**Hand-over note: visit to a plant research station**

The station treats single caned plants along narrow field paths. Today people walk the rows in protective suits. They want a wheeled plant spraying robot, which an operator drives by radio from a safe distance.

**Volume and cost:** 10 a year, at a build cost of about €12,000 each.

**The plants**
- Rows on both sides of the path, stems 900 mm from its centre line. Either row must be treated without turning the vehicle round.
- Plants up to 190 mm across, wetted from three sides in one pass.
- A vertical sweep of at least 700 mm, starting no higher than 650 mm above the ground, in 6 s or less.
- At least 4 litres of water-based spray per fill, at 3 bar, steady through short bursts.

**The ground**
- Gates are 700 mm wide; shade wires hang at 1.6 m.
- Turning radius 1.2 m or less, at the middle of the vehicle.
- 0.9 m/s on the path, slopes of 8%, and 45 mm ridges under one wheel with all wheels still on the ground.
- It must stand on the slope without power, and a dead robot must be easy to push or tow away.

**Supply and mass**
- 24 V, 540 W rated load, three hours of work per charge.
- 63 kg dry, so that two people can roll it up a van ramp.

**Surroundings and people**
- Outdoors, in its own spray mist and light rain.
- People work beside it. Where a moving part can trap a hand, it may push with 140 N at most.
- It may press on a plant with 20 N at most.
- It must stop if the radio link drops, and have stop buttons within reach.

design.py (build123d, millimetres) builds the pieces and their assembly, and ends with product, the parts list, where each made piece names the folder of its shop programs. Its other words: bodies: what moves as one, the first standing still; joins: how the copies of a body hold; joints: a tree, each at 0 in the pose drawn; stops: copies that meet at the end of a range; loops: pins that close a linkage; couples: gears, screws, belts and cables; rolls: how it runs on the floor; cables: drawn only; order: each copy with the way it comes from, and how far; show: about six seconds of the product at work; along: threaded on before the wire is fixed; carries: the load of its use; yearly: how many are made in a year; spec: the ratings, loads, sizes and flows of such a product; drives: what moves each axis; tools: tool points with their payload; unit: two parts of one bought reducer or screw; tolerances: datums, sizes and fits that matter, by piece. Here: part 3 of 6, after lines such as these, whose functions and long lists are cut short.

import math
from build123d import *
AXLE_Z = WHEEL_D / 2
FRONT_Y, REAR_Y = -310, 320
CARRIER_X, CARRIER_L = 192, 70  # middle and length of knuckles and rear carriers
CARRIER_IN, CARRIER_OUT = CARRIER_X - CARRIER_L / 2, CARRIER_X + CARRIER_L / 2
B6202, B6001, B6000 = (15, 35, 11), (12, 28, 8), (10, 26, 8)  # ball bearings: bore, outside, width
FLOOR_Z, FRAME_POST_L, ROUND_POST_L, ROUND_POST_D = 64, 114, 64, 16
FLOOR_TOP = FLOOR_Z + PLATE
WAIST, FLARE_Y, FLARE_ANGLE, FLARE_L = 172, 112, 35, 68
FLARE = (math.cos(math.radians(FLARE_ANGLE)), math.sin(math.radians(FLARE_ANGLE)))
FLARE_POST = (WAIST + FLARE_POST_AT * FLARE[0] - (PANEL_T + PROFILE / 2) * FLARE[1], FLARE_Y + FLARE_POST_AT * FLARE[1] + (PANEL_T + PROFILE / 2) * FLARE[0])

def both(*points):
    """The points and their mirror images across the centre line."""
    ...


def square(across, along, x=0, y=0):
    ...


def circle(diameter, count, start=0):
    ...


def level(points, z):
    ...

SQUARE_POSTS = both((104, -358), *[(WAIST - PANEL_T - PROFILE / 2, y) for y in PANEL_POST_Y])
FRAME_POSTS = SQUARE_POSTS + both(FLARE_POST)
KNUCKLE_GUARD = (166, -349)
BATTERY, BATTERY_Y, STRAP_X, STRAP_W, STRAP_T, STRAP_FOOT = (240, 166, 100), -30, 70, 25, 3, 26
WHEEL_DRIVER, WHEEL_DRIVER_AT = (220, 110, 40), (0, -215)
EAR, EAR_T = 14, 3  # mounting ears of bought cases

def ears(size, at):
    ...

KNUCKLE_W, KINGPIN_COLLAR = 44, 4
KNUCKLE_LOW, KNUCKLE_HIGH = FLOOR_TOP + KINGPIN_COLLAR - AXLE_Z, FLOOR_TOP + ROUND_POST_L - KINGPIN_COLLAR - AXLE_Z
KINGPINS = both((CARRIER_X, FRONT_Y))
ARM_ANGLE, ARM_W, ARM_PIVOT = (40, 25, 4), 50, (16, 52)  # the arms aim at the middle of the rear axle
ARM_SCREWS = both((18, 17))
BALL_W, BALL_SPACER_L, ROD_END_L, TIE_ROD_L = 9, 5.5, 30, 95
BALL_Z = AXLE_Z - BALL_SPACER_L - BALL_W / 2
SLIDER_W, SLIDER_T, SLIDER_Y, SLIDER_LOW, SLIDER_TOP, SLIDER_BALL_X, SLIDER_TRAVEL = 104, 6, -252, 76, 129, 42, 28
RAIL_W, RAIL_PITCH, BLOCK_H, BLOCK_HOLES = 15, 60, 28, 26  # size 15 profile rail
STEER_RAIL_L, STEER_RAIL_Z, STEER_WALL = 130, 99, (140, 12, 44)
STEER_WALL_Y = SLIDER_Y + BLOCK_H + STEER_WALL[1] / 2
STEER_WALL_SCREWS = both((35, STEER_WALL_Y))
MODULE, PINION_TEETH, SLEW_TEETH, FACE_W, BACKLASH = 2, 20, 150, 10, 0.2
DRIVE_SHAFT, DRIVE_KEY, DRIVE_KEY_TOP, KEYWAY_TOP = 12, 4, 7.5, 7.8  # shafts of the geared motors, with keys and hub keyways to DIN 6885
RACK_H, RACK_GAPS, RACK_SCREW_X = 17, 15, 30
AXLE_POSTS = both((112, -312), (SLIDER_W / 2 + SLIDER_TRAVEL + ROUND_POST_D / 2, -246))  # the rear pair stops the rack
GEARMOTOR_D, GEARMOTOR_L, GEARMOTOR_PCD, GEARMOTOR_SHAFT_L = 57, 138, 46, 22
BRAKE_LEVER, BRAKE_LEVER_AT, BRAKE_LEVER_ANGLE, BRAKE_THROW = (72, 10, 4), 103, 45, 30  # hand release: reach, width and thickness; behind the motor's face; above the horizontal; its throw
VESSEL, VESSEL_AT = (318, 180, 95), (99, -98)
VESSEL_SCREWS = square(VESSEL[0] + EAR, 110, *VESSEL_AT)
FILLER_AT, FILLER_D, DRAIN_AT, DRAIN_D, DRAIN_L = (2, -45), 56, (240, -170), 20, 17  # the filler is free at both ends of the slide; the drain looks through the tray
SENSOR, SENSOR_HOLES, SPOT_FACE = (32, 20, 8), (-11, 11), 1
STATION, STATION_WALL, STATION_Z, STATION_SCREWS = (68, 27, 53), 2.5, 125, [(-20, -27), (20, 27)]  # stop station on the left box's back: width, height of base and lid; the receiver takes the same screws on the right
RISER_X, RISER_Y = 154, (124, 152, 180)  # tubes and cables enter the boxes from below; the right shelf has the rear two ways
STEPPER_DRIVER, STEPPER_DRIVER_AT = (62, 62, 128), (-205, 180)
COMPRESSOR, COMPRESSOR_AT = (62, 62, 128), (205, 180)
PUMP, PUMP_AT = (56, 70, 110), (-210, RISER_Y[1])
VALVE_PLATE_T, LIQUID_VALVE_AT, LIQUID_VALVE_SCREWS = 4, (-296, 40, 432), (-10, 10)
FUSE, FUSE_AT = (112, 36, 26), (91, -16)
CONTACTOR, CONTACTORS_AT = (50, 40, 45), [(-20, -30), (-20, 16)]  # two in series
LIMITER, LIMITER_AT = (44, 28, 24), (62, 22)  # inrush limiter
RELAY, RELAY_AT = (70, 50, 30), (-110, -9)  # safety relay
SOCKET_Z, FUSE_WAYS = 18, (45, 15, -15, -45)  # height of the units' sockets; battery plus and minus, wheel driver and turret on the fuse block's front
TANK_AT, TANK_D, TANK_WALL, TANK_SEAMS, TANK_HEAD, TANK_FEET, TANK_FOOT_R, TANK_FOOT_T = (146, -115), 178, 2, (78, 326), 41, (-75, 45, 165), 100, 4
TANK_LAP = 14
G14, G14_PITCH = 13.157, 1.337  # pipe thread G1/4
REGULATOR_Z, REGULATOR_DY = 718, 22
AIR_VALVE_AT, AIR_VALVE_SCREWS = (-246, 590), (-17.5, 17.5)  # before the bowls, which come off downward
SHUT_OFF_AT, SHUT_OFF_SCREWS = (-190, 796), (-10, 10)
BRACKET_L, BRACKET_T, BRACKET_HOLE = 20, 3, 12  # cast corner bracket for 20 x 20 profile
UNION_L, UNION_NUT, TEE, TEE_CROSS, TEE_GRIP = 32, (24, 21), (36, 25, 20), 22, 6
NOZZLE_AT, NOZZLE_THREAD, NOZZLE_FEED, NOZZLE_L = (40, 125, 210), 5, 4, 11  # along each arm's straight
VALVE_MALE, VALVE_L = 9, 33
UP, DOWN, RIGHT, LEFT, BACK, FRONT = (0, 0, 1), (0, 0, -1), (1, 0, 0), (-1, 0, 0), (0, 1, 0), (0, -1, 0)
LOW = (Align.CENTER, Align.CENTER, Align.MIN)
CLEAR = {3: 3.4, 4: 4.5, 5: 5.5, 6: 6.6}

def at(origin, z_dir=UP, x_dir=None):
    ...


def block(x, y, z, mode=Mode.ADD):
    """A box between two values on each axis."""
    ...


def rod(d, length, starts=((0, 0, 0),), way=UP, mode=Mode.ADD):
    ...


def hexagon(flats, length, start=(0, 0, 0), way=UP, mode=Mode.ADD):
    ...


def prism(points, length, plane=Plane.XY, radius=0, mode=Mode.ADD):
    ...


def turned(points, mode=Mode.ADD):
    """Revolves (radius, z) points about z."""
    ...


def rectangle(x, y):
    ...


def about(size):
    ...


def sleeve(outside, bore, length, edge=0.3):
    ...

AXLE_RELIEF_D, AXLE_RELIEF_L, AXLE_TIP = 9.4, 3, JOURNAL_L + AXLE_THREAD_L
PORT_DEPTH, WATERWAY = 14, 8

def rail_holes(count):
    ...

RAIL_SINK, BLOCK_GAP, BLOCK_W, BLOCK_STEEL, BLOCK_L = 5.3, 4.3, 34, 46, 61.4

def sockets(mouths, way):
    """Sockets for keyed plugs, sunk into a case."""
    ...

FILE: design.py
def make_gear_motor():
    """Gearhead, motor, brake and encoder behind z = 0."""
    r = GEARMOTOR_D / 2
    with BuildPart() as motor:
        turned([(0, 2), (B6202[1] / 2 - 0.03, 2), (B6202[1] / 2 - 0.03, 0), (r, 0), (r, -48), (r - 1.5, -48), (r - 1.5, -52), (r, -52), (r, -102), (r - 2, -102), (r - 2, -124), (r - 6, -124), (r - 6, -GEARMOTOR_L), (0, -GEARMOTOR_L)])
        rod(DRIVE_SHAFT + 0.1, 22, [(0, 0, 2)], DOWN, Mode.SUBTRACT)
        rod(5, 12, level(circle(GEARMOTOR_PCD, 4), 0), DOWN, Mode.SUBTRACT)
        sockets([(0, r - 2, -114)], FRONT)
    return motor.part


def make_brake_lever():
    """A cam ring on the brake, its lever along x. Turned up, it latches the brake open and tells the driver, which then stays off."""
    reach, wide, thick = BRAKE_LEVER
    with BuildPart() as lever:
        rod(GEARMOTOR_D + 2, thick, way=DOWN)
        block((0, reach), about(wide), (-thick, 0))
        with Locations((reach, 0, -thick / 2)):
            Sphere(8)
        rod(GEARMOTOR_D - 3.9, thick, way=DOWN, mode=Mode.SUBTRACT)
    return lever.part


def make_keyed_shaft(length, key):
    """A gearhead's output, with its key."""
    with BuildPart() as shaft:
        rod(DRIVE_SHAFT, length + 19.9, [(0, 0, -19.9)])
        chamfer(shaft.faces().sort_by(Axis.Z)[-1].edges(), 0.4)
        with BuildSketch(Plane.YZ):
            with Locations((0, length - 0.5 - key / 2)):
                SlotOverall(key, DRIVE_KEY, rotation=90)
        extrude(amount=DRIVE_KEY_TOP)
    return shaft.part


def eared_case(size, radius=3):
    prism(rectangle(about(size[0]), about(size[1])), size[2], radius=radius)
    block(about(size[0] + 2 * EAR), about(16), (0, EAR_T))
    rod(CLEAR[4], EAR_T, level(ears(size, (0, 0)), 0), UP, Mode.SUBTRACT)


FUSE_TOP_WAYS, FUSE_END_WAY, FUSE_BACK_WAY, RELAY_WAY, LINK_Z = (-32, 0, 32), -10, 15, 15, 32  # the other sockets in the power box, from each unit's middle


def make_fuse_block():
    long, wide, high = FUSE
    with BuildPart() as holder:
        eared_case(FUSE)
        with Locations(*[(x, -9, high) for x in (-34, -17, 0, 17, 34)]):  # blade fuses
            Box(11, 4, 7, align=LOW)
        sockets([(x, -wide / 2, SOCKET_Z) for x in FUSE_WAYS], BACK)
        sockets([(x, wide / 4, high) for x in FUSE_TOP_WAYS], DOWN)
        sockets([(FUSE_BACK_WAY, wide / 2, SOCKET_Z)], FRONT)
        sockets([(-long / 2, FUSE_END_WAY, SOCKET_Z)], RIGHT)
    return holder.part


def make_contactor():
    with BuildPart() as contactor:
        eared_case(CONTACTOR, 6)
        sockets([(-CONTACTOR[0] / 2, 0, z) for z in (SOCKET_Z, LINK_Z)], RIGHT)
        sockets([(CONTACTOR[0] / 2, 0, SOCKET_Z)], LEFT)
    return contactor.part

def make_inrush_limiter():
    with BuildPart() as limiter:
        eared_case(LIMITER)
        for side in (-1, 1):
            sockets([(side * LIMITER[0] / 2, 0, SOCKET_Z)], (-side, 0, 0))
    return limiter.part


def make_safety_relay():
    long, wide, high = RELAY
    with BuildPart() as relay:
        eared_case(RELAY)
        sockets([(0, -wide / 2, SOCKET_Z)], BACK)
        sockets(both((RELAY_WAY, wide / 2, SOCKET_Z)), FRONT)
        sockets([(long / 2, side * RELAY_WAY, SOCKET_Z) for side in (-1, 1)], LEFT)
        sockets([(0, -RELAY_WAY, high)], DOWN)
    return relay.part


PUMP_PORTS = [(PUMP[0] / 2, y - PUMP_AT[1], z) for y, z in zip(RISER_Y, (70, 92, 70))]  # outlet, inlet and air, all G1/4


def make_pump():
    with BuildPart() as pump:
        eared_case((*PUMP[:2], 56), 8)
        rod(PUMP[1], PUMP[0] - 16, [(8 - PUMP[0] / 2, 0, PUMP[2] - PUMP[1] / 2)], RIGHT)  # diaphragm chambers
        rod(20, PUMP[0] / 2, PUMP_PORTS, LEFT)
        rod(G14, 10, PUMP_PORTS, LEFT, Mode.SUBTRACT)
    return pump.part


def make_wheel_driver():
    with BuildPart() as driver:
        eared_case(WHEEL_DRIVER)
        with Locations((0, 0, WHEEL_DRIVER[2])):  # cooling fins
            with GridLocations(1, 12, 1, 8):
                Box(WHEEL_DRIVER[0], 7, 16, mode=Mode.SUBTRACT)
        sockets([(x, WHEEL_DRIVER[1] / 2, 20) for x in (-95, -62, 0, 62, 95)], FRONT)
    return driver.part


def make_stepper_driver():
    front = -STEPPER_DRIVER[1] / 2
    with BuildPart() as driver:
        eared_case(STEPPER_DRIVER)
        block((-8, 8), (front, front + 1.5), (92, 116), Mode.SUBTRACT)  # display
        rod(7, 2, [(0, front, 74)], FRONT)  # lamp
        rod(6, 1.5, [(x, front, z) for x, z in square(46, 66, 0, 82)], FRONT)
        sockets([(STEPPER_DRIVER[0] / 2, y, z) for y, z in ((-15, 20), (-15, 46), (-15, 66), (5, 20), (5, 46), (5, 84))], LEFT)
        sockets([(-STEPPER_DRIVER[0] / 2, 2, 60)], RIGHT)
    return driver.part


def make_battery():
    with BuildPart() as battery:
        prism(rectangle(about(BATTERY[0]), about(BATTERY[1])), BATTERY[2], radius=6)
        chamfer(battery.faces().sort_by(Axis.Z)[-1].edges(), 2)
        sockets(both((35, BATTERY[1] / 2, 66)), FRONT)
    return battery.part


def make_panel_device(rise):
    """A 22 mm panel device, its collar on z = 0."""
    with BuildPart() as device:
        turned([(0, -36), (10, -36), (10, -14), (11, -14), (11, 0), (14.7, 0), (14.7, rise - 1.5), (13, rise), (0, rise)])
    return device.part


RECEIVER, STATION_GLAND_L = (22, 40, 14), 20


def make_receiver():
    wide, long, high = RECEIVER
    with BuildPart() as receiver:
        prism(rectangle(about(50), about(64)), STATION_WALL, radius=4)
        prism(rectangle(about(wide), about(long)), high, radius=2)
        rod(3, 30, [(wide / 2, 0, high - 4)], RIGHT)  # aerial
        rod(CLEAR[4], STATION_WALL, level(STATION_SCREWS, 0), UP, Mode.SUBTRACT)
    return receiver.part


def station_walls(low, high, floor):
    outside, inside = about(STATION[0]), about(STATION[0] - 2 * STATION_WALL)
    prism(rectangle(outside, outside), high - low, Plane.XY.offset(low), 5)
    prism(rectangle(inside, inside), high - low, Plane.XY.offset(low + floor), 5 - STATION_WALL, Mode.SUBTRACT)


def make_station_base():
    gland = (0, -STATION[0] / 2, STATION[1] / 2)
    with BuildPart() as base:
        station_walls(0, STATION[1], STATION_WALL)
        rod(CLEAR[4], STATION_WALL, level(STATION_SCREWS, 0), UP, Mode.SUBTRACT)
        hexagon(19, 5, gland, FRONT)
        rod(16, STATION_GLAND_L, [gland], FRONT)
        rod(4, STATION_GLAND_L + STATION_WALL, [Vector(gland) + (0, STATION_WALL, 0)], FRONT, Mode.SUBTRACT)
    return base.part


def make_station_lid():
    with BuildPart() as lid:
        station_walls(*STATION[1:], -STATION_WALL)
        fillet(lid.edges().group_by(Axis.Z)[-1], 2)
        rod(EMERGENCY_STOP_D, STATION_WALL, [(0, 0, STATION[2])], DOWN, Mode.SUBTRACT)
        rod(6, 1.5, level(square(STATION[0] - 13, STATION[0] - 13), STATION[2]), DOWN, Mode.SUBTRACT)  # its four sunk screws
    return lid.part


def make_sensor():
    with BuildPart() as sensor:
        Box(*SENSOR, align=LOW)
        rod(CLEAR[3], SENSOR[2], [(x, 0, 0) for x in SENSOR_HOLES], UP, Mode.SUBTRACT)
        rod(6.5, SPOT_FACE, [(x, 0, SENSOR[2]) for x in SENSOR_HOLES], DOWN, Mode.SUBTRACT)
    return sensor.part


# ======== Bought: air and liquid
SPIGOT_AT, OUTLET_AT = (-30, 72), (70, 14)  # y and z on the vessel's ends
VESSEL_WALL, OUTLET_L = 2.5, 10
OUTLET = (-VESSEL[0] / 2 - OUTLET_L, *OUTLET_AT)


def make_vessel():
    long, wide, high = VESSEL
    filler, drain = (Vector(xy) - Vector(VESSEL_AT) for xy in (FILLER_AT, DRAIN_AT))
    with BuildPart() as vessel:
        Box(long, wide, high, align=LOW)
        fillet(vessel.edges(), 6)
        rod(34, 4, [(long / 2, *SPIGOT_AT)], RIGHT)  # capped spout
        with Locations(at((long / 2 + 4, *SPIGOT_AT), RIGHT)):
            Cone(15, 7, 14, align=LOW)
        rod(14, 50, [(long / 2, *SPIGOT_AT)], RIGHT)
        rod(20, OUTLET_L + VESSEL_WALL, [OUTLET], RIGHT)
        rod(DRAIN_D, DRAIN_L, [drain], DOWN)  # drain with its screw cap
        for x, y in VESSEL_SCREWS:
            x, y = x - VESSEL_AT[0], y - VESSEL_AT[1]
            block((x - math.copysign(EAR, x), x + math.copysign(EAR / 2, x)), (y - 7, y + 7), (0, EAR_T))
            rod(CLEAR[4], EAR_T, [(x, y, 0)], UP, Mode.SUBTRACT)
        rod(FILLER_D, 4, [filler + (0, 0, high)])  # flat filler cap
        with BuildPart(Plane.XY.offset(high / 2), mode=Mode.SUBTRACT) as inside:
            Box(*[size - 2 * VESSEL_WALL for size in VESSEL])
            fillet(inside.edges(), 6 - VESSEL_WALL)
        rod(1.5, 10, [filler + (0, 0, high + 4)], DOWN, Mode.SUBTRACT)  # vent
        rod(G14, OUTLET_L + VESSEL_WALL, [OUTLET], RIGHT, Mode.SUBTRACT)
        rod(12, DRAIN_L, [drain + (0, 0, VESSEL_WALL)], DOWN, Mode.SUBTRACT)
    return vessel.part


def port(tilt, turn, radius, z):
    """Mouth and direction of one of the tank's ports."""
    t, a = math.radians(tilt), math.radians(turn)
    return (radius * math.cos(a), radius * math.sin(a), z), (math.sin(t) * math.cos(a), math.sin(t) * math.sin(a), math.cos(t))


TANK_PORTS = {"gauge": port(0, 0, 0, 378), "outlet": port(25, 180, 55, 368), "safety": port(12, 0, 55, 368), "inlet": port(90, 230, 96, 300), "switch": port(90, 230, 96, 125), "drain": port(180, 0, 0, 30)}


def shell(inset, mode):
    r, rise, (low, high) = TANK_D / 2 - inset, TANK_HEAD - inset, TANK_SEAMS
    with BuildSketch(Plane.XZ) as section:
        with Locations((0, low), (0, high)):
            Ellipse(r, rise)
        Polygon(*rectangle((-r, r), TANK_SEAMS), align=None)
        split(bisect_by=Plane.YZ)
    revolve(section.sketch, Axis.Z, mode=mode)


def make_air_tank():
    r = TANK_D / 2
    with BuildPart() as tank:
        shell(0, Mode.ADD)
        for z in (*TANK_SEAMS, TANK_SEAMS[0] + TANK_LAP):  # weld beads, and the end of the lower head's lap
            turned([(r - 1, z - 4), (r + 0.4, z - 3), (r + 1.4, z), (r + 0.4, z + 3), (r - 1, z + 4)])
        rod(7, TANK_SEAMS[1] - TANK_SEAMS[0] - TANK_LAP - 10, [port(0, -75, r - 2.2, TANK_SEAMS[0] + TANK_LAP + 5)[0]])
        for angle in TANK_FEET:
            prism([(r - 1.5, 70), (r + 3, 70), (r + 3, TANK_FOOT_T), (r + 20, TANK_FOOT_T), (r + 20, 0), (r, 0), (r, 56), (r - 8, 60)], 26, Plane.XZ.rotated((0, 0, angle)).offset(-13))
        rod(CLEAR[6], TANK_FOOT_T, level(circle(2 * TANK_FOOT_R, 3, TANK_FEET[0]), 0), UP, Mode.SUBTRACT)
        for mouth, way in TANK_PORTS.values():
            rod(22, 20, [mouth], -Vector(way))
        shell(TANK_WALL, Mode.SUBTRACT)
        for mouth, way in TANK_PORTS.values():
            rod(G14, 22, [mouth], -Vector(way), Mode.SUBTRACT)
    return tank.part


def make_fitting(flats, neck, d, length, bore=6):
    """A G1/4 stud below z = 0, a hexagon and a round body above it."""
    with BuildPart() as fitting:
        rod(G14, VALVE_MALE, way=DOWN)
        hexagon(flats, neck)
        rod(d, length)
        chamfer(fitting.faces().sort_by(Axis.Z)[-1].edges(), 1)
        rod(bore, length + VALVE_MALE, [(0, 0, -VALVE_MALE)], UP, Mode.SUBTRACT)
    return fitting.part


DRAIN_SPINDLE = (4, 12.5, 13)  # diameter, place along the cock, reach from its axis


def make_drain_cock():
    d, z, reach = DRAIN_SPINDLE
    body = make_fitting(15, 7, 13, 18, 3)
    with BuildPart() as cock:
        add(body)
        rod(d, reach - 3, [(0, reach, z)], FRONT)
    return cock.part


def make_drain_lever():
    d, z, reach = DRAIN_SPINDLE
    with BuildPart() as lever:
        prism(rectangle((-42, 5), (z - d, z + d)), 3, Plane.XZ.offset(-reach), 3)
        rod(d, 3, [(0, reach, z)], FRONT, Mode.SUBTRACT)
    return lever.part


def make_check_valve():
    """Its side port lets the air out of the compressor's line whenever the flow stops."""
    with BuildPart() as valve:
        add(make_fitting(16, 8, 15, 34, 8))
        rod(7, 7, [(5, 0, 18)], RIGHT)
        rod(2, 12, [(0, 0, 18)], RIGHT, Mode.SUBTRACT)
    return valve.part


SMALL_GAUGE_D = 38


def gauge_case(d, deep, face, way):
    """A round case behind its face, which looks along way; the dial lies 3 inside."""
    rod(d, deep, [face], -Vector(way))
    rod(d - 5, 3, [face], -Vector(way), Mode.SUBTRACT)


def make_dial(d):
    with BuildPart() as dial:
        rod(d - 5, 1)
        with BuildSketch(Plane.XY.offset(1)):
            with PolarLocations(0.36 * d, 11, -45, 270, endpoint=True):
                Rectangle(0.08 * d, 0.8)
        extrude(amount=-0.4, mode=Mode.SUBTRACT)
        prism([(1.2, -0.1 * d), (0.3, 0.3 * d), (-0.3, 0.3 * d), (-1.2, -0.1 * d)], 1, Plane.XY.offset(1))  # pointer
    return dial.part


def make_pull_ring():
    with BuildPart() as ring:
        Torus(14, 2.5, rotation=(0, 90, 0))
        block(about(4), about(28), (-2, 2))
        block((0, 13), about(5), (-2.5, 2.5))
        rod(18, 8, [(13, 0, -4)])
        rod(14, 8, [(13, 0, -4)], UP, Mode.SUBTRACT)
    return ring.part


COMPRESSOR_GAUGE, GAUGE_STEM = (89, -35, 122), 29  # the gauge's seat on the head, and its height


def make_compressor():
    x, y, z = COMPRESSOR_GAUGE
    with BuildPart() as compressor:
        eared_case(COMPRESSOR, 8)
        block((0, x - 10), (-9, 12), (20, 100))  # crankcase
        prism(rectangle((x - 19, x + 8), (y - 10, 14)), z - 14, Plane.XY.offset(14), 5)  # cylinder and head
        with Locations(*[(x + 8, y + 14, 50 + 8 * k) for k in range(7)]):  # cooling ribs
            Box(12, 50, 3, mode=Mode.SUBTRACT)
        rod(8, 8, [COMPRESSOR_GAUGE], DOWN, Mode.SUBTRACT)
        rod(9, 100, [(*ears(COMPRESSOR, (0, 0))[1], EAR_T)], UP, Mode.SUBTRACT)  # way for the mounting screw
        rod(8, 12, [(-COMPRESSOR[0] / 2, -16, 60)], RIGHT, Mode.SUBTRACT)  # air outlet
        sockets([(-COMPRESSOR[0] / 2, 2, 90)], RIGHT)
    return compressor.part


def make_small_gauge():
    with BuildPart() as gauge:
        rod(8, 8, way=DOWN)
        block(about(11), about(11), (0, GAUGE_STEM - SMALL_GAUGE_D / 2 + 2))
        gauge_case(SMALL_GAUGE_D, 20, (0, -12, GAUGE_STEM), FRONT)
    return gauge.part


BOWL_THREAD, BOWL_NECK, BOWL_SEATS = 32, 6, [(-20, y, -20) for y in (-REGULATOR_DY, REGULATOR_DY)]


def make_regulator():
    """Filter-regulator behind, lubricator before; the mounting face is x = 0."""
    with BuildPart() as body:
        for y in (-REGULATOR_DY, REGULATOR_DY):
            prism(rectangle((-40, 0), (y - 20, y + 20)), 40, Plane.XY.offset(-20), 4)
        rod(26, 84, [(-20, -42, 0)], BACK)
        rod(14, 112, [(-20, -56, 0)], BACK)  # push-in ports
        rod(20, 34, [(-20, -REGULATOR_DY, 20)])
        rod(26, 14, [(-20, REGULATOR_DY, 20)])
        rod(30, 32, [(-20, REGULATOR_DY, 34)])
        with Locations(*[(x - 20, y + REGULATOR_DY, 52) for x, y in circle(31, 12)]):  # flutes of the knob
            Cylinder(1.5, 28, mode=Mode.SUBTRACT)
        rod(12, 6, [(-40, REGULATOR_DY, 0)], LEFT)
        gauge_case(SMALL_GAUGE_D, 22, (-68, REGULATOR_DY, 0), LEFT)
        rod(5, 7, [(0, y, 0) for y in (-REGULATOR_DY, REGULATOR_DY)], LEFT, Mode.SUBTRACT)
        rod(8, 112, [(-20, -56, 0)], BACK, Mode.SUBTRACT)
        rod(BOWL_THREAD, BOWL_NECK, BOWL_SEATS, UP, Mode.SUBTRACT)
    return body.part


def make_bowl():
    with BuildPart() as bowl:
        turned([(BOWL_THREAD / 2, BOWL_NECK), (BOWL_THREAD / 2, 0), (17, 0), (17, -54), (13, -64), (5, -68), (5, -74), (0, -74), (0, -65), (11.5, -61), (14, -53), (14, BOWL_NECK)])
    return bowl.part


def make_air_valve():
    """The mounting face is x = 0, the spool upright, the ports to the front."""
    with BuildPart() as valve:
        block((-18, 0), about(27), (-22, 32))
        rod(12, 13, [(-9, -13.5, z) for z in (-9, 9)], FRONT)
        rod(8, 12, [(-9, -26.5, z) for z in (-9, 9)], BACK, Mode.SUBTRACT)
        rod(CLEAR[3], 18, [(0, 9, z) for z in AIR_VALVE_SCREWS], LEFT, Mode.SUBTRACT)
        rod(6, SPOT_FACE, [(-18, 9, z) for z in AIR_VALVE_SCREWS], RIGHT, Mode.SUBTRACT)
    return valve.part


def make_air_valve_coil():
    with BuildPart() as coil:
        block((-18, 0), about(26), (-42, -22))
        prism(rectangle((-22, 0), about(28)), 36, Plane.XY.offset(-78), 3)
    return coil.part


def make_shut_off():
    with BuildPart() as valve:
        block((0, 18), about(18), (-20, 16))
        rod(14, 14, [(9, 0, 16)])
        rod(14, 10, [(9, 9, 0)], BACK)
        rod(16, 8, [(9, -9, 0)], FRONT)
        block((7, 11), (-25, -17), about(22))  # turn knob
        rod(8, 10, [(9, 0, 30)], DOWN, Mode.SUBTRACT)
        rod(CLEAR[3], 18, [(0, 0, z) for z in SHUT_OFF_SCREWS], RIGHT, Mode.SUBTRACT)
        rod(6, SPOT_FACE, [(18, 0, z) for z in SHUT_OFF_SCREWS], LEFT, Mode.SUBTRACT)
    return valve.part


LIQUID_VALVE = (40, 56, 44)
LIQUID_PORTS = [((0, side * LIQUID_VALVE[1] / 2, 0), (0, -side, 0)) for side in (-1, 1)]  # outlet and inlet, G1/4


def make_liquid_valve():
    wide, long, high = LIQUID_VALVE
    with BuildPart() as valve:
        Box(wide, long, high)
        chamfer(valve.edges().filter_by(Axis.Y), 6)
        rod(WATERWAY, long, [(0, -long / 2, 0)], BACK, Mode.SUBTRACT)
        for mouth, way in LIQUID_PORTS:
            rod(G14, 10, [mouth], way, Mode.SUBTRACT)
        rod(5, 8, [(wide / 2, y, 0) for y in LIQUID_VALVE_SCREWS], LEFT, Mode.SUBTRACT)
    return valve.part


def make_liquid_valve_coil():
    with BuildPart() as coil:
        prism(rectangle(about(32), about(38)), 36, Plane.XY.offset(LIQUID_VALVE[2] / 2), 6)
        hexagon(12, 5, (0, 0, LIQUID_VALVE[2] / 2 + 36))
    return coil.part


BALL_AT = 13


def make_hand_valve():
    """Its male end lies below z = 0; the stem points along x."""
    with BuildPart() as valve:
        rod(G14, VALVE_MALE, way=DOWN)
        rod(19, VALVE_L)
        hexagon(20, 5)
        hexagon(20, 11, (0, 0, VALVE_L - 11))
        rod(10, 17, [(0, 0, BALL_AT)], RIGHT)
        rod(WATERWAY, VALVE_L + VALVE_MALE, [(0, 0, -VALVE_MALE)], UP, Mode.SUBTRACT)
        rod(G14, VALVE_MALE, [(0, 0, VALVE_L)], DOWN, Mode.SUBTRACT)
        rod(5.1, 17, [(0, 0, BALL_AT)], RIGHT, Mode.SUBTRACT)
        with Locations((0, 0, BALL_AT)):
            Sphere(5.7, mode=Mode.SUBTRACT)
    return valve.part


def make_valve_handle():
    with BuildPart() as handle:
        with Locations((0, 0, BALL_AT)):
            Sphere(5.6)
        rod(5, 19, [(0, 0, BALL_AT)], RIGHT)
        rod(WATERWAY, VALVE_L, mode=Mode.SUBTRACT)
        rod(11, 6, [(17.2, 0, BALL_AT)], RIGHT)
        prism([(18, BALL_AT - 12), (27, BALL_AT - 12), (35, BALL_AT - 3), (35, BALL_AT + 3), (27, BALL_AT + 12), (18, BALL_AT + 12)], 6, Plane.XZ.offset(-3), 2)
    return handle.part


def make_union():
    """Its nut lies round the first part of its body."""
    with BuildPart() as union:
        rod(17, UNION_NUT[1])
        hexagon(17, UNION_L - UNION_NUT[1] - 2, (0, 0, UNION_NUT[1] + 2))
        rod(G14, UNION_L + 2 * VALVE_MALE, [(0, 0, -VALVE_MALE)])
        rod(WATERWAY, UNION_L + 2 * VALVE_MALE, [(0, 0, -VALVE_MALE)], UP, Mode.SUBTRACT)
    return union.part


def make_union_nut():
    d, length = UNION_NUT
    with BuildPart() as nut:
        sleeve(d, 17, length, 1.5)
        rod(2, length, level(circle(d + 1, 16), 0), UP, Mode.SUBTRACT)  # flutes
    return nut.part


def make_nozzle():
    """Its O-ring, strainer and anti-drip ball are part of it as sold"""
    with BuildPart() as nozzle:
        rod(NOZZLE_THREAD, 5, way=DOWN)
        hexagon(8, 4)
        turned([(0, 0), (3.9, 0), (3.9, NOZZLE_L - 2), (2.5, NOZZLE_L), (0, NOZZLE_L)])
        turned([(0, -5), (1.25, -5), (1.25, NOZZLE_L - 3), (0.3, NOZZLE_L - 2), (0.3, NOZZLE_L), (0, NOZZLE_L)], Mode.SUBTRACT)
    return nozzle.part


# ======== Bought: catalogue units
PRESSURE_GAUGE_D = 62  # outside diameter of the case
PRESSURE_GAUGE_DEPTH = 27.5  # depth of the case
PRESSURE_GAUGE_TD = 13.16  # thread diameter
PRESSURE_GAUGE_PITCH = 1.337  # thread pitch
PRESSURE_GAUGE_TL = 13  # length of the stud with its tip
PRESSURE_GAUGE_TIP = 2  # length of the tip that centres the washer
PRESSURE_GAUGE_TIPD = 5  # diameter of the tip
PRESSURE_GAUGE_SW = 14  # across the spanner flats
PRESSURE_GAUGE_C = 40.5  # height of the dial's middle above the thread's shoulder
PRESSURE_GAUGE_A = 9.5  # from the thread's axis to the back of the case
PRESSURE_GAUGE_REST = 135  # pointer at zero, anticlockwise from the top


def make_pressure_gauge_stem():
    down, up = (Align.CENTER, Align.CENTER, Align.MAX), (Align.CENTER, Align.CENTER, Align.MIN)
    with BuildPart() as stem:
        Box(PRESSURE_GAUGE_SW, PRESSURE_GAUGE_SW, PRESSURE_GAUGE_C, align=up)  # the spanner flats
        with Locations(Location((0, 0, PRESSURE_GAUGE_C), (90, 0, 0))):
            Cylinder(PRESSURE_GAUGE_D / 2 - 1, 3 * PRESSURE_GAUGE_SW, mode=Mode.SUBTRACT)  # the case sits on it
        Cylinder(PRESSURE_GAUGE_TD / 2, PRESSURE_GAUGE_TL - PRESSURE_GAUGE_TIP, align=down)
        chamfer(stem.edges().group_by(Axis.Z)[0], PRESSURE_GAUGE_PITCH / 2)
        Cylinder(PRESSURE_GAUGE_TIPD / 2, PRESSURE_GAUGE_TL, align=down)
        Cylinder(PRESSURE_GAUGE_TIPD / 4, PRESSURE_GAUGE_TL + 2, align=down, mode=Mode.SUBTRACT)
    return stem.part


def make_pressure_gauge_case():
    up = (Align.CENTER, Align.CENTER, Align.MIN)
    front = PRESSURE_GAUGE_DEPTH - PRESSURE_GAUGE_A
    with BuildPart(Plane((0, 0, PRESSURE_GAUGE_C), (1, 0, 0), (0, -1, 0))) as case:
        with Locations((0, 0, -PRESSURE_GAUGE_A)):
            Cylinder(PRESSURE_GAUGE_D / 2 - 1, PRESSURE_GAUGE_DEPTH, align=up)
        fillet(case.edges().group_by(Axis.Y)[-1], 2)
        with Locations((0, 0, front - 6)):
            Cylinder(PRESSURE_GAUGE_D / 2, 6, align=up)  # the ring that holds the window
        fillet(case.edges().group_by(Axis.Y)[0], 0.9)
        with Locations((0, 0, front - 5)):
            Cylinder(PRESSURE_GAUGE_D / 2 - 2.5, 5, align=up, mode=Mode.SUBTRACT)
    return case.part


def make_pressure_gauge_dial():
    with BuildPart() as dial:
        with BuildSketch(Plane((0, PRESSURE_GAUGE_A - PRESSURE_GAUGE_DEPTH + 5, PRESSURE_GAUGE_C), (1, 0, 0), (0, -1, 0))):
            Circle(PRESSURE_GAUGE_D / 2 - 2.6)
            with PolarLocations(PRESSURE_GAUGE_D * 0.385, 51, -45, 270, endpoint=True):
                Rectangle(PRESSURE_GAUGE_D * 0.03, PRESSURE_GAUGE_D * 0.005, mode=Mode.SUBTRACT)
            with PolarLocations(PRESSURE_GAUGE_D * 0.37, 11, -45, 270, endpoint=True):
                Rectangle(PRESSURE_GAUGE_D * 0.06, PRESSURE_GAUGE_D * 0.012, mode=Mode.SUBTRACT)
        extrude(amount=0.5)
    return dial.part


def make_pressure_gauge_pointer():
    with BuildPart() as pointer:
        with BuildSketch(Plane((0, PRESSURE_GAUGE_A - PRESSURE_GAUGE_DEPTH + 4.3, PRESSURE_GAUGE_C), (1, 0, 0), (0, -1, 0))):
            Circle(PRESSURE_GAUGE_D * 0.05)
            with Locations(Location((0, 0, 0), (0, 0, PRESSURE_GAUGE_REST))):
                Polygon((-PRESSURE_GAUGE_D * 0.025, -PRESSURE_GAUGE_D * 0.13), (PRESSURE_GAUGE_D * 0.025, -PRESSURE_GAUGE_D * 0.13), (PRESSURE_GAUGE_D * 0.004, PRESSURE_GAUGE_D * 0.36), (-PRESSURE_GAUGE_D * 0.004, PRESSURE_GAUGE_D * 0.36), align=None)
        extrude(amount=0.5)
    return pointer.part


SPRING_PIN_D = 4  # nominal diameter: that of the drilled hole
SPRING_PIN_L = 30  # length
SPRING_PIN_WALL = 0.8  # wall thickness
SPRING_PIN_CHAMFER = 0.75  # length of the tapered ends
SPRING_PIN_SLOT = 0.48  # slot width, fitted


def make_spring_pin_pin():
    with BuildPart() as pin:
        with Locations((0, 0, -SPRING_PIN_L / 2)):
            Cylinder(SPRING_PIN_D / 2, SPRING_PIN_L)
            chamfer(pin.edges().filter_by(GeomType.CIRCLE), SPRING_PIN_CHAMFER, 0.5 * SPRING_PIN_WALL)
            Cylinder(SPRING_PIN_D / 2 - SPRING_PIN_WALL, SPRING_PIN_L, mode=Mode.SUBTRACT)
        with Locations((0, -SPRING_PIN_D / 2, -SPRING_PIN_L / 2)):
            Box(SPRING_PIN_SLOT, SPRING_PIN_D, SPRING_PIN_L, mode=Mode.SUBTRACT)
    return pin.part


EYE_BOLT_D = 6  # thread, major diameter
EYE_BOLT_PITCH = 1  # thread pitch
EYE_BOLT_L = 13  # thread length below the collar
EYE_BOLT_COLLAR = 20  # collar diameter
EYE_BOLT_E = 6  # collar height
EYE_BOLT_OUTER = 36  # ring, outer diameter
EYE_BOLT_INNER = 20  # ring, inner diameter
EYE_BOLT_H = 36  # from the seat to the ring's top


def make_eye_bolt_bolt():
    wire = (EYE_BOLT_OUTER - EYE_BOLT_INNER) / 2
    middle = EYE_BOLT_H - EYE_BOLT_OUTER / 2
    with BuildPart() as bolt:
        Cylinder(EYE_BOLT_D / 2, EYE_BOLT_L, align=(Align.CENTER, Align.CENTER, Align.MAX))
        chamfer(bolt.faces().sort_by(Axis.Z)[0].edges(), EYE_BOLT_PITCH * 0.6)
        # the collar rises as a cone into the ring
        Cylinder(EYE_BOLT_COLLAR / 2, 0.45 * EYE_BOLT_E, align=(Align.CENTER, Align.CENTER, Align.MIN))
        with Locations((0, 0, 0.45 * EYE_BOLT_E)):
            Cone(0.49 * EYE_BOLT_COLLAR, 0.28 * wire, 0.55 * EYE_BOLT_E, align=(Align.CENTER, Align.CENTER, Align.MIN))
        with Locations(Location((0, 0, middle), (90, 0, 0))):
            Torus(EYE_BOLT_OUTER / 2 - wire / 2, wire / 2)
    return bolt.part


CABLE_GLAND_D = 16  # entry thread, major diameter
CABLE_GLAND_TL = 8  # length of the entry thread, from the hexagon
CABLE_GLAND_RING = 1  # sealing ring under the hexagon, squeezed
CABLE_GLAND_S = 19  # spanner size of body and dome nut
CABLE_GLAND_H = 23  # height above the panel, tightened
CABLE_GLAND_HEX = 5.5  # top of the body's hexagon above the panel
CABLE_GLAND_NECK = 16.1  # neck inside the dome nut
CABLE_GLAND_SEAL = 13.2  # outside of the seal
CABLE_GLAND_CMAX = 10  # thickest cable
CABLE_GLAND_NS = 22  # spanner size of the locknut
CABLE_GLAND_NT = 5  # thickness of the locknut
CABLE_GLAND_PANEL = 2  # panel between sealing ring and locknut, as drawn


def cable_gland_helper(s, z, h):
    with BuildPart() as hexagon:
        with Locations((0, 0, z)):
            Cylinder(0.578 * s, h, align=(Align.CENTER, Align.CENTER, Align.MIN))
        chamfer(hexagon.faces().sort_by(Axis.Z)[-1].edges(), 0.05 * s)
        with BuildSketch(Plane.XY.offset(z)):
            RegularPolygon(s / 2, 6, major_radius=False)
        extrude(amount=h, mode=Mode.INTERSECT)
    return hexagon.part


def make_cable_gland_body():
    r, top, end = CABLE_GLAND_D / 2, 0.66 * CABLE_GLAND_H, CABLE_GLAND_RING - CABLE_GLAND_TL
    with BuildPart() as body:
        add(cable_gland_helper(CABLE_GLAND_S, CABLE_GLAND_RING, CABLE_GLAND_HEX - CABLE_GLAND_RING))
        with BuildSketch(Plane.XZ):  # entry thread below, neck for the dome nut above
            Polygon((0, end), (r - 0.7, end), (r, end + 0.7), (r, CABLE_GLAND_RING + 0.5), (CABLE_GLAND_NECK / 2, CABLE_GLAND_RING + 0.5), (CABLE_GLAND_NECK / 2, top), (0, top), align=None)
        revolve(axis=Axis.Z)
        with BuildSketch(Plane.XZ):  # cable bore, and the pocket of the seal
            Polygon((0, -CABLE_GLAND_TL - 1), (CABLE_GLAND_CMAX / 2 + 0.4, -CABLE_GLAND_TL - 1), (CABLE_GLAND_CMAX / 2 + 0.4, CABLE_GLAND_HEX), (CABLE_GLAND_SEAL / 2, CABLE_GLAND_HEX), (CABLE_GLAND_SEAL / 2, top + 1), (0, top + 1), align=None)
        revolve(axis=Axis.Z, mode=Mode.SUBTRACT)
    return body.part


def make_cable_gland_seal():
    with BuildPart() as seal:
        with BuildSketch(Plane.XZ):
            Polygon((CABLE_GLAND_CMAX / 2, CABLE_GLAND_HEX), (CABLE_GLAND_SEAL / 2 - 0.05, CABLE_GLAND_HEX), (CABLE_GLAND_SEAL / 2 - 0.05, 0.7 * CABLE_GLAND_H), (CABLE_GLAND_CMAX / 2 + 0.6, 0.93 * CABLE_GLAND_H), (CABLE_GLAND_CMAX / 2, 0.93 * CABLE_GLAND_H), align=None)
        revolve(axis=Axis.Z)
        with BuildSketch():  # the sealing ring under the hexagon
            Circle(CABLE_GLAND_S / 2)
            Circle(CABLE_GLAND_D / 2 + 0.1, mode=Mode.SUBTRACT)
        extrude(amount=CABLE_GLAND_RING)
    return seal.part


def make_cable_gland_dome_nut():
    low, mouth = CABLE_GLAND_HEX + 1, CABLE_GLAND_CMAX / 2 + 0.7
    with BuildPart() as nut:
        add(cable_gland_helper(CABLE_GLAND_S, low, 0.64 * CABLE_GLAND_H - low))
        with BuildSketch(Plane.XZ):  # the rounded dome
            with BuildLine():
                Polyline((0, low), (0.48 * CABLE_GLAND_S, low), (0.48 * CABLE_GLAND_S, 0.7 * CABLE_GLAND_H))
                RadiusArc((0.48 * CABLE_GLAND_S, 0.7 * CABLE_GLAND_H), (mouth + 0.5, CABLE_GLAND_H), -0.42 * CABLE_GLAND_S)
                Polyline((mouth + 0.5, CABLE_GLAND_H), (0, CABLE_GLAND_H), (0, low))
            make_face()
        revolve(axis=Axis.Z)
        with BuildSketch(Plane.XZ):  # thread, then the cone that squeezes the seal
            Polygon((0, low - 1), (CABLE_GLAND_NECK / 2 + 0.05, low - 1), (CABLE_GLAND_NECK / 2 + 0.05, 0.67 * CABLE_GLAND_H), (CABLE_GLAND_SEAL / 2, 0.7 * CABLE_GLAND_H + 0.1), (mouth, 0.93 * CABLE_GLAND_H), (mouth, CABLE_GLAND_H + 1), (0, CABLE_GLAND_H + 1), align=None)
        revolve(axis=Axis.Z, mode=Mode.SUBTRACT)
    return nut.part


def make_cable_gland_locknut():
    with BuildPart() as nut:
        add(cable_gland_helper(CABLE_GLAND_NS, CABLE_GLAND_PANEL, CABLE_GLAND_NT), rotation=(180, 0, 0))
        Cylinder(CABLE_GLAND_D / 2 + 0.05, 4 * CABLE_GLAND_H, mode=Mode.SUBTRACT)
    return nut.part


EMERGENCY_STOP_D = 22  # threaded body in the hole
EMERGENCY_STOP_COLLAR = 29.5  # collar diameter
EMERGENCY_STOP_COLLAR_H = 11  # collar height
EMERGENCY_STOP_HEAD = 40  # mushroom head diameter
EMERGENCY_STOP_HEAD_H = 19  # head height
EMERGENCY_STOP_RISE = 39  # head's top above the panel, without a key
EMERGENCY_STOP_TRAVEL = 5  # travel to the latch
EMERGENCY_STOP_KEY_D = 0  # lock barrel in the head, 0 for twist release
EMERGENCY_STOP_PANEL = 2  # panel thickness that it is drawn for
EMERGENCY_STOP_MAX_PANEL = 5  # thickest panel
EMERGENCY_STOP_NUT = 29  # fixing ring diameter
EMERGENCY_STOP_NUT_H = 6  # fixing ring height
EMERGENCY_STOP_DEEP = 47  # depth behind the panel's front, without solder tabs
EMERGENCY_STOP_BLOCK_W = 10  # width of one contact block
EMERGENCY_STOP_BLOCK_L = 38  # length of the contact blocks
EMERGENCY_STOP_BLOCKS = 2  # contact blocks side by side
EMERGENCY_STOP_SCREW = 5.5  # head of a terminal screw, turned from behind (0: solder tabs)
EMERGENCY_STOP_TERM_W = 0  # solder tab's width (0: screw terminals)
EMERGENCY_STOP_TERM_T = 0  # solder tab's thickness
EMERGENCY_STOP_TERM_L = 0  # solder tab's length


def make_emergency_stop_body():
    with BuildPart() as body:
        Cylinder(EMERGENCY_STOP_COLLAR / 2, EMERGENCY_STOP_COLLAR_H, align=(Align.CENTER, Align.CENTER, Align.MIN))
        fillet(body.edges().group_by(Axis.Z)[-1], 1.2)
        Cylinder(EMERGENCY_STOP_D / 2, EMERGENCY_STOP_MAX_PANEL + EMERGENCY_STOP_NUT_H + 2, rotation=(180, 0, 0), align=(Align.CENTER, Align.CENTER, Align.MIN))
        with Locations((0, 0, EMERGENCY_STOP_COLLAR_H)):
            Cylinder(0.41 * EMERGENCY_STOP_D + 0.15, 2 * EMERGENCY_STOP_TRAVEL + 2, mode=Mode.SUBTRACT)  # the head's stem slides here
    return body.part


def make_emergency_stop_head():
    with BuildPart() as head:
        with Locations((0, 0, EMERGENCY_STOP_RISE - EMERGENCY_STOP_HEAD_H / 2)):
            Cylinder(EMERGENCY_STOP_HEAD / 2, EMERGENCY_STOP_HEAD_H)
        fillet(head.edges().group_by(Axis.Z)[-1], 0.5 * EMERGENCY_STOP_HEAD_H)
        fillet(head.edges().group_by(Axis.Z)[0], 1.5)
        with Locations((0, 0, EMERGENCY_STOP_COLLAR_H - 0.8)):
            Cylinder(0.41 * EMERGENCY_STOP_D, EMERGENCY_STOP_RISE - EMERGENCY_STOP_COLLAR_H - 2, align=(Align.CENTER, Align.CENTER, Align.MIN))
        if EMERGENCY_STOP_KEY_D:
            with Locations((0, 0, EMERGENCY_STOP_RISE - 1)):
                Cylinder(EMERGENCY_STOP_KEY_D / 2, 5, align=(Align.CENTER, Align.CENTER, Align.MIN))
            with Locations((0, 0, EMERGENCY_STOP_RISE + 4)):
                Box(2, 0.55 * EMERGENCY_STOP_KEY_D, 6, mode=Mode.SUBTRACT)  # keyway
        else:
            with BuildSketch(Plane.XY.offset(EMERGENCY_STOP_RISE)):  # arrows that show the way to turn
                for a in (0, 120, 240):
                    SlotArc(CenterArc((0, 0), 0.19 * EMERGENCY_STOP_HEAD, a, 60), 0.035 * EMERGENCY_STOP_HEAD)
                    with Locations(Location((0.19 * EMERGENCY_STOP_HEAD * math.cos(math.radians(a)), 0.19 * EMERGENCY_STOP_HEAD * math.sin(math.radians(a)), 0), (0, 0, a + 30))):
                        RegularPolygon(0.07 * EMERGENCY_STOP_HEAD, 3)
            extrude(amount=-0.7, mode=Mode.SUBTRACT)
    return head.part


def make_emergency_stop_nut():
    with BuildPart() as nut:
        with Locations((0, 0, -EMERGENCY_STOP_PANEL - EMERGENCY_STOP_NUT_H / 2)):
            Cylinder(EMERGENCY_STOP_NUT / 2, EMERGENCY_STOP_NUT_H)
            with PolarLocations(EMERGENCY_STOP_NUT / 2, 12):
                Cylinder(0.05 * EMERGENCY_STOP_NUT, EMERGENCY_STOP_NUT_H, mode=Mode.SUBTRACT)
            Cylinder(EMERGENCY_STOP_D / 2, EMERGENCY_STOP_NUT_H, mode=Mode.SUBTRACT)
    return nut.part


def make_emergency_stop_contacts():
    top = -EMERGENCY_STOP_MAX_PANEL - EMERGENCY_STOP_NUT_H - 2
    with BuildPart() as contacts:
        with Locations((0, 0, top - 3)):
            Box(EMERGENCY_STOP_COLLAR, EMERGENCY_STOP_COLLAR, 6)  # coupling on the body's end
        fillet(contacts.edges().filter_by(Axis.Z), 2)
        with Locations((0, 0, (top - 6 - EMERGENCY_STOP_DEEP) / 2)):
            with GridLocations(EMERGENCY_STOP_BLOCK_W, 0, EMERGENCY_STOP_BLOCKS, 1):
                Box(EMERGENCY_STOP_BLOCK_W - 0.3, EMERGENCY_STOP_BLOCK_L, EMERGENCY_STOP_DEEP + top - 6)
        if EMERGENCY_STOP_SCREW:
            with GridLocations(EMERGENCY_STOP_BLOCK_W, EMERGENCY_STOP_BLOCK_L, EMERGENCY_STOP_BLOCKS, 2):
                with Locations((0, 0, 8 - EMERGENCY_STOP_DEEP)):
                    Box(4.5, 12, 4.5, mode=Mode.SUBTRACT)  # the wire goes in at the block's end
            with GridLocations(EMERGENCY_STOP_BLOCK_W, EMERGENCY_STOP_BLOCK_L - 10, EMERGENCY_STOP_BLOCKS, 2):
                with Locations((0, 0, -EMERGENCY_STOP_DEEP)):
                    Cylinder(EMERGENCY_STOP_SCREW / 2 + 0.5, 6, mode=Mode.SUBTRACT)
                with Locations((0, 0, 2.2 - EMERGENCY_STOP_DEEP)):
                    Cylinder(EMERGENCY_STOP_SCREW / 2, 2.4)  # terminal screw, sunk
                with Locations((0, 0, 1 - EMERGENCY_STOP_DEEP)):
                    Box(EMERGENCY_STOP_SCREW, 1, 1.6, mode=Mode.SUBTRACT)
        else:
            with Locations((0, 0, -EMERGENCY_STOP_DEEP - EMERGENCY_STOP_TERM_L / 2)):
                with GridLocations(EMERGENCY_STOP_BLOCK_W, EMERGENCY_STOP_BLOCK_L - 1.6 * EMERGENCY_STOP_TERM_W, EMERGENCY_STOP_BLOCKS, 2):
                    Box(EMERGENCY_STOP_TERM_W, EMERGENCY_STOP_TERM_T, EMERGENCY_STOP_TERM_L)
    return contacts.part


PUSH_IN_FITTING_TUBE = 8  # tube outside diameter
PUSH_IN_FITTING_D = 13.16  # thread diameter, major
PUSH_IN_FITTING_PITCH = 1.337  # thread pitch
PUSH_IN_FITTING_LT = 7  # thread length
PUSH_IN_FITTING_HEX = 16  # width across flats
PUSH_IN_FITTING_HEX_H = 5.5  # height of the hexagon
PUSH_IN_FITTING_BODY = 13.8  # body diameter
PUSH_IN_FITTING_H = 18.5  # height of the body over the seat
PUSH_IN_FITTING_COLLAR = 2.5  # height of the release collar over the body
PUSH_IN_FITTING_INSERT = 18.5  # depth that the tube goes in, from the collar's top
PUSH_IN_FITTING_ORIFICE = 6.0  # narrowest bore

def make_push_in_fitting_body():
    up, down = (Align.CENTER, Align.CENTER, Align.MIN), (Align.CENTER, Align.CENTER, Align.MAX)
    with BuildPart() as body:
        Cylinder(PUSH_IN_FITTING_BODY / 2, PUSH_IN_FITTING_H, align=up)
        chamfer(body.faces().sort_by(Axis.Z)[-1].edges(), 0.6)
        with BuildSketch():
            RegularPolygon(PUSH_IN_FITTING_HEX / 2, 6, major_radius=False)
        extrude(amount=PUSH_IN_FITTING_HEX_H)
        Cylinder(PUSH_IN_FITTING_D / 2, PUSH_IN_FITTING_LT, align=down)
        chamfer(body.faces().sort_by(Axis.Z)[0].edges(), PUSH_IN_FITTING_PITCH * 0.6)
        Cylinder(PUSH_IN_FITTING_ORIFICE / 2, 2 * PUSH_IN_FITTING_H + 2 * PUSH_IN_FITTING_LT, mode=Mode.SUBTRACT)
        with Locations((0, 0, PUSH_IN_FITTING_H)):
            Cylinder(PUSH_IN_FITTING_TUBE / 2 + 0.1, PUSH_IN_FITTING_INSERT - PUSH_IN_FITTING_COLLAR, align=down, mode=Mode.SUBTRACT)  # the tube stops here
            Cylinder(PUSH_IN_FITTING_TUBE / 2 + 1, 6, align=down, mode=Mode.SUBTRACT)  # room for the collar's sleeve
    return body.part


def make_push_in_fitting_collar():
    up = (Align.CENTER, Align.CENTER, Align.MIN)
    with BuildPart() as collar:
        with Locations((0, 0, PUSH_IN_FITTING_H - 4.5)):
            Cylinder(PUSH_IN_FITTING_TUBE / 2 + 0.95, 4.5 + PUSH_IN_FITTING_COLLAR, align=up)
        with Locations((0, 0, PUSH_IN_FITTING_H + 1.1)):
            Cylinder(PUSH_IN_FITTING_TUBE / 2 + 2, PUSH_IN_FITTING_COLLAR - 1.1, align=up)
        chamfer(collar.faces().sort_by(Axis.Z)[-1].edges(), 0.3)
        with Locations((0, 0, PUSH_IN_FITTING_H)):
            Cylinder(PUSH_IN_FITTING_TUBE / 2 + 0.1, 20, mode=Mode.SUBTRACT)
    return collar.part


PUSH_IN_ELBOW_TUBE = 8  # tube outside diameter
PUSH_IN_ELBOW_D = 13.16  # thread diameter, major
PUSH_IN_ELBOW_PITCH = 1.337  # thread pitch
PUSH_IN_ELBOW_LT = 7  # thread length
PUSH_IN_ELBOW_HEX = 16  # width across flats
PUSH_IN_ELBOW_HEX_H = 5.5  # height of the hexagon
PUSH_IN_ELBOW_BODY = 15  # body diameter
PUSH_IN_ELBOW_AXIS_H = 15.5  # height of the tube's axis over the seat
PUSH_IN_ELBOW_REACH = 23.5  # from the thread's axis to the collar's end
PUSH_IN_ELBOW_COLLAR = 2.5  # height of the release collar over the body
PUSH_IN_ELBOW_INSERT = 18.5  # depth that the tube goes in, from the collar's end
PUSH_IN_ELBOW_ORIFICE = 5.6  # narrowest bore


def make_push_in_elbow_stud():
    with BuildPart() as stud:
        with BuildSketch():
            RegularPolygon(PUSH_IN_ELBOW_HEX / 2, 6, major_radius=False)
        extrude(amount=PUSH_IN_ELBOW_HEX_H)
        Cylinder(PUSH_IN_ELBOW_D / 2, PUSH_IN_ELBOW_LT, align=(Align.CENTER, Align.CENTER, Align.MAX))
        chamfer(stud.faces().sort_by(Axis.Z)[0].edges(), PUSH_IN_ELBOW_PITCH * 0.6)
        Cylinder(PUSH_IN_ELBOW_ORIFICE / 2 + 1, PUSH_IN_ELBOW_HEX_H + 4, align=(Align.CENTER, Align.CENTER, Align.MIN))  # the body swivels on this
        Cylinder(PUSH_IN_ELBOW_ORIFICE / 2, 80, mode=Mode.SUBTRACT)
    return stud.part


def make_push_in_elbow_body():
    up, out = (Align.CENTER, Align.CENTER, Align.MIN), (0, 90, 0)
    with BuildPart() as body:
        with Locations((0, 0, PUSH_IN_ELBOW_HEX_H)):
            Cylinder(PUSH_IN_ELBOW_BODY / 2, PUSH_IN_ELBOW_AXIS_H - PUSH_IN_ELBOW_HEX_H, align=up)
        with Locations(Location((0, 0, PUSH_IN_ELBOW_AXIS_H), out)):
            Cylinder(PUSH_IN_ELBOW_BODY / 2, PUSH_IN_ELBOW_REACH - PUSH_IN_ELBOW_COLLAR, align=up)
            Sphere(PUSH_IN_ELBOW_BODY / 2)
        chamfer(body.faces().sort_by(Axis.X)[-1].edges(), 0.6)
        with Locations((0, 0, PUSH_IN_ELBOW_HEX_H)):
            Cylinder(PUSH_IN_ELBOW_ORIFICE / 2 + 1, 4, align=up, mode=Mode.SUBTRACT)
            Cylinder(PUSH_IN_ELBOW_ORIFICE / 2, PUSH_IN_ELBOW_AXIS_H - PUSH_IN_ELBOW_HEX_H, align=up, mode=Mode.SUBTRACT)
        with Locations(Location((0, 0, PUSH_IN_ELBOW_AXIS_H), out)):
            Cylinder(PUSH_IN_ELBOW_ORIFICE / 2, PUSH_IN_ELBOW_REACH, align=up, mode=Mode.SUBTRACT)
        with Locations(Location((PUSH_IN_ELBOW_REACH - PUSH_IN_ELBOW_INSERT, 0, PUSH_IN_ELBOW_AXIS_H), out)):
            Cylinder(PUSH_IN_ELBOW_TUBE / 2 + 0.1, PUSH_IN_ELBOW_INSERT, align=up, mode=Mode.SUBTRACT)  # the tube stops here
        with Locations(Location((PUSH_IN_ELBOW_REACH - PUSH_IN_ELBOW_COLLAR - 6, 0, PUSH_IN_ELBOW_AXIS_H), out)):
            Cylinder(PUSH_IN_ELBOW_TUBE / 2 + 1, 6, align=up, mode=Mode.SUBTRACT)  # room for the collar's sleeve
    return body.part


def make_push_in_elbow_collar():
    up, out, x = (Align.CENTER, Align.CENTER, Align.MIN), (0, 90, 0), PUSH_IN_ELBOW_REACH - PUSH_IN_ELBOW_COLLAR
    with BuildPart() as collar:
        with Locations(Location((x - 4.5, 0, PUSH_IN_ELBOW_AXIS_H), out)):
            Cylinder(PUSH_IN_ELBOW_TUBE / 2 + 0.95, 4.5 + PUSH_IN_ELBOW_COLLAR, align=up)
        with Locations(Location((x + 1.1, 0, PUSH_IN_ELBOW_AXIS_H), out)):
            Cylinder(PUSH_IN_ELBOW_TUBE / 2 + 2, PUSH_IN_ELBOW_COLLAR - 1.1, align=up)
        chamfer(collar.faces().sort_by(Axis.X)[-1].edges(), 0.3)
        with Locations(Location((x, 0, PUSH_IN_ELBOW_AXIS_H), out)):
            Cylinder(PUSH_IN_ELBOW_TUBE / 2 + 0.1, 20, mode=Mode.SUBTRACT)
    return collar.part


# ======== Where each copy lies, what it moves with, and the order of assembly
# Screws without a lock nut take medium thread locker, and pipe threads take sealant
# Ball screws, rails and rods run open, in grease, and never touch the liquid's passage.
PLACES, BODIES, JOINS, ORDER = {}, {"chassis": []}, [], []


def back(way):
    return tuple(-v for v in way)


def fit(piece, body, place):
    PLACES.setdefault(piece, []).append(place)
    name = f"{piece}-{len(PLACES[piece])}"
    BODIES.setdefault(body, []).append(name)
    return name


def step(steps, names, way, travel):
    steps.append({"put": names, "from": [round(v, 4) for v in way], "travel": travel})
    return names


def put(steps, piece, body, places, way=UP, travel=40):
    """One step: copies of a piece come from the given way."""
    return step(steps, [fit(piece, body, place) for place in (places if isinstance(places, list) else [places])], way, travel)


def unit(steps, parts, way=UP, travel=40):
    """One step: the parts of a bought unit, each as piece, body and place."""
    return step(steps, [fit(*part) for part in parts], way, travel)


def group(steps, name, own, way=UP, travel=60):
    steps.append({"group": name, "steps": own})
    step(steps, ["@" + name], way, travel)


def screws(steps, body, kind, d, length, points, out=UP):
    """Screws whose heads bear at the points and look along out."""
    return put(steps, f"{kind} screw M{d}x{length}", body, [at(p, out) for p in points], out, length + 2)


def join(first, others, how):
    JOINS.extend([other, first, how] for other in others)


def bearing(steps, size, place, housing, fixed, turning, way, travel=20):
    """A ball bearing; with a housing, its outer ring is pressed into that. Gives both rings."""
    outer, inner = unit(steps, [(f"Bearing {size} outer ring", fixed, place), (f"Bearing {size} inner ring", turning, place)], way, travel)
    if housing:
        join(housing, [outer], "press")
    return outer, inner


def along(frame, points):
    return [tuple((frame * Pos(*p)).position) for p in points]


def rail_block(steps, body, place, way, travel):
    unit(steps, [("Rail block", body, place), ("Rail block caps", body, place)], way, travel)


SIDES = {"right": 1, "left": -1}
FLARE_OUT = {side: (side * FLARE[1], -FLARE[0], 0) for side in (1, -1)}

# ---- Floor plate and steering slide
put(ORDER, "Floor plate", "chassis", Pos(0, 0, FLOOR_Z))
put(ORDER, "Frame post", "chassis", [Pos(x, y, FLOOR_TOP) for x, y in SQUARE_POSTS] + [Pos(x, y, FLOOR_TOP) * Rot(0, 0, math.copysign(FLARE_ANGLE, x)) for x, y in both(FLARE_POST)])
screws(ORDER, "chassis", "Button", 5, 16, level(FRAME_POSTS, FLOOR_Z), DOWN)
put(ORDER, "Round post", "chassis", [Pos(x, y, FLOOR_TOP) for x, y in AXLE_POSTS])
put(ORDER, "Kingpin", "chassis", [Pos(x, y, FLOOR_TOP) for x, y in KINGPINS])
screws(ORDER, "chassis", "Button", 6, 16, level(AXLE_POSTS + KINGPINS, FLOOR_Z), DOWN)
put(ORDER, "Corner bracket", "chassis", [at((x, y, FLOOR_TOP), UP, FRONT) for x, y in both(KNUCKLE_GUARD)])
screws(ORDER, "chassis", "Button", 5, 8, both((KNUCKLE_GUARD[0], KNUCKLE_GUARD[1] - BRACKET_HOLE, FLOOR_TOP + BRACKET_T)))

slide = []
STEER_RAIL = at((0, SLIDER_Y + BLOCK_H, STEER_RAIL_Z), FRONT, RIGHT)
put(slide, "Steering wall", "chassis", Pos(0, STEER_WALL_Y, FLOOR_TOP))
put(slide, "Steering rail", "chassis", STEER_RAIL, FRONT)
screws(slide, "chassis", "Cap", 4, 20, along(STEER_RAIL, [(x, 0, RAIL_W - RAIL_SINK) for x in rail_holes(3)]), FRONT)
rail_block(slide, "slider", STEER_RAIL, RIGHT, STEER_RAIL_L)
put(slide, "Slider plate", "slider", at((0, SLIDER_Y, 0), FRONT, RIGHT), FRONT)
screws(slide, "slider", "Cap", 4, 10, [(x, SLIDER_Y - SLIDER_T, z) for x, z in square(BLOCK_HOLES, BLOCK_HOLES, 0, STEER_RAIL_Z)], FRONT)
put(slide, "Rack", "slider", Pos(0, SLIDER_Y, SLIDER_TOP - FACE_W))
screws(slide, "slider", "Cap", 4, 12, both((RACK_SCREW_X, SLIDER_Y - SLIDER_T, SLIDER_TOP - FACE_W / 2)), FRONT)
group(ORDER, "steering slide", slide, UP, 120)
screws(ORDER, "chassis", "Button", 5, 16, level(STEER_WALL_SCREWS, FLOOR_Z), DOWN)


def axle_frame(side, y):
    """From the carrier's inner face outward, the key upward."""
    return at((side * CARRIER_IN, y, AXLE_Z), (side, 0, 0), UP)


def wheel_bearings(steps, frame, housing, fixed, wheel, first, spacer, side):
    bearing(steps, 6202, frame * Pos(0, 0, first), housing, fixed, wheel, (-side, 0, 0), first + 15)
    put(steps, spacer, wheel, frame * Pos(0, 0, first + B6202[2]), (side, 0, 0), CARRIER_L)
    bearing(steps, 6202, frame * Pos(0, 0, CARRIER_L - B6202[2]), housing, fixed, wheel, (side, 0, 0))


def tie_rod_ends(side):
    return Vector(side * SLIDER_BALL_X, SLIDER_Y - SLIDER_T - BALL_SPACER_L - BALL_W / 2, BALL_Z), Vector(side * (CARRIER_X - ARM_PIVOT[0]), FRONT_Y + ARM_PIVOT[1], BALL_Z)


# ---- Knuckles and tie rods
for name, side in SIDES.items():
    knuckle, wheel, tie, steps, link = f"{name} knuckle", f"front {name} wheel", f"{name} tie rod", [], []
    x, (inner, outer) = side * CARRIER_X, tie_rod_ends(side)
    run = (outer - inner).normalized()
    housing, = put(steps, "Knuckle", knuckle, Pos(x, FRONT_Y, AXLE_Z))
    wheel_bearings(steps, axle_frame(side, FRONT_Y), housing, knuckle, wheel, 0, "Front bearing spacer", side)
    put(steps, "Front axle", wheel, axle_frame(side, FRONT_Y), (-side, 0, 0), AXLE_TIP + 5)
    bearing(steps, 6000, Pos(x, FRONT_Y, AXLE_Z + KNUCKLE_LOW), housing, knuckle, "chassis", DOWN)
    bearing(steps, 6000, Pos(x, FRONT_Y, AXLE_Z + KNUCKLE_HIGH - B6000[2]), housing, knuckle, "chassis", UP)
    put(steps, "Steering arm", knuckle, Pos(x, FRONT_Y + KNUCKLE_W / 2, AXLE_Z), BACK)
    screws(steps, knuckle, "Cap", 5, 14, [(x + dx, FRONT_Y + KNUCKLE_W / 2 + ARM_ANGLE[2], AXLE_Z + dz) for dx, dz in ARM_SCREWS], BACK)
    put(link, "Tie rod", tie, at((inner + outer) / 2 + run * TIE_ROD_L / 2, run))
    for centre, way, turn, ball_body, ball in ((inner, -run, Vector(UP), "slider", at(inner, RIGHT, UP)), (outer, run, run.cross(Vector(UP)), knuckle, at(outer, RIGHT, BACK))):
        put(link, "Thin nut M6", tie, at(centre - way * ROD_END_L, -way, turn), tuple(way), 20)
        unit(link, [("Rod end", tie, at(centre, way, turn)), ("Rod end ball", ball_body, ball)], tuple(way), 20)
    put(steps, "Ball spacer", knuckle, Pos(outer + (0, 0, BALL_W / 2)), DOWN, 10)
    group(steps, tie, link, DOWN, 40)
    screws(steps, knuckle, "Cap", 6, 30, [outer - (0, 0, BALL_W / 2)], DOWN)
    put(steps, "Lock nut M6", knuckle, Pos(outer.X, outer.Y, AXLE_Z + ARM_ANGLE[2]), UP, 20)
    group(ORDER, knuckle, steps, UP, 130)
    put(ORDER, "Ball spacer", "slider", at(inner + (0, BALL_W / 2, 0), BACK), UP, 60)
    ORDER.append({"put": [fit("Lock nut M6", "slider", at((inner.X, SLIDER_Y, BALL_Z), BACK, RIGHT))], "path": [[side * 20, 0, 0], [0, 0, 120]]})
    screws(ORDER, "slider", "Cap", 6, 30, [inner - (0, BALL_W / 2, 0)], FRONT)
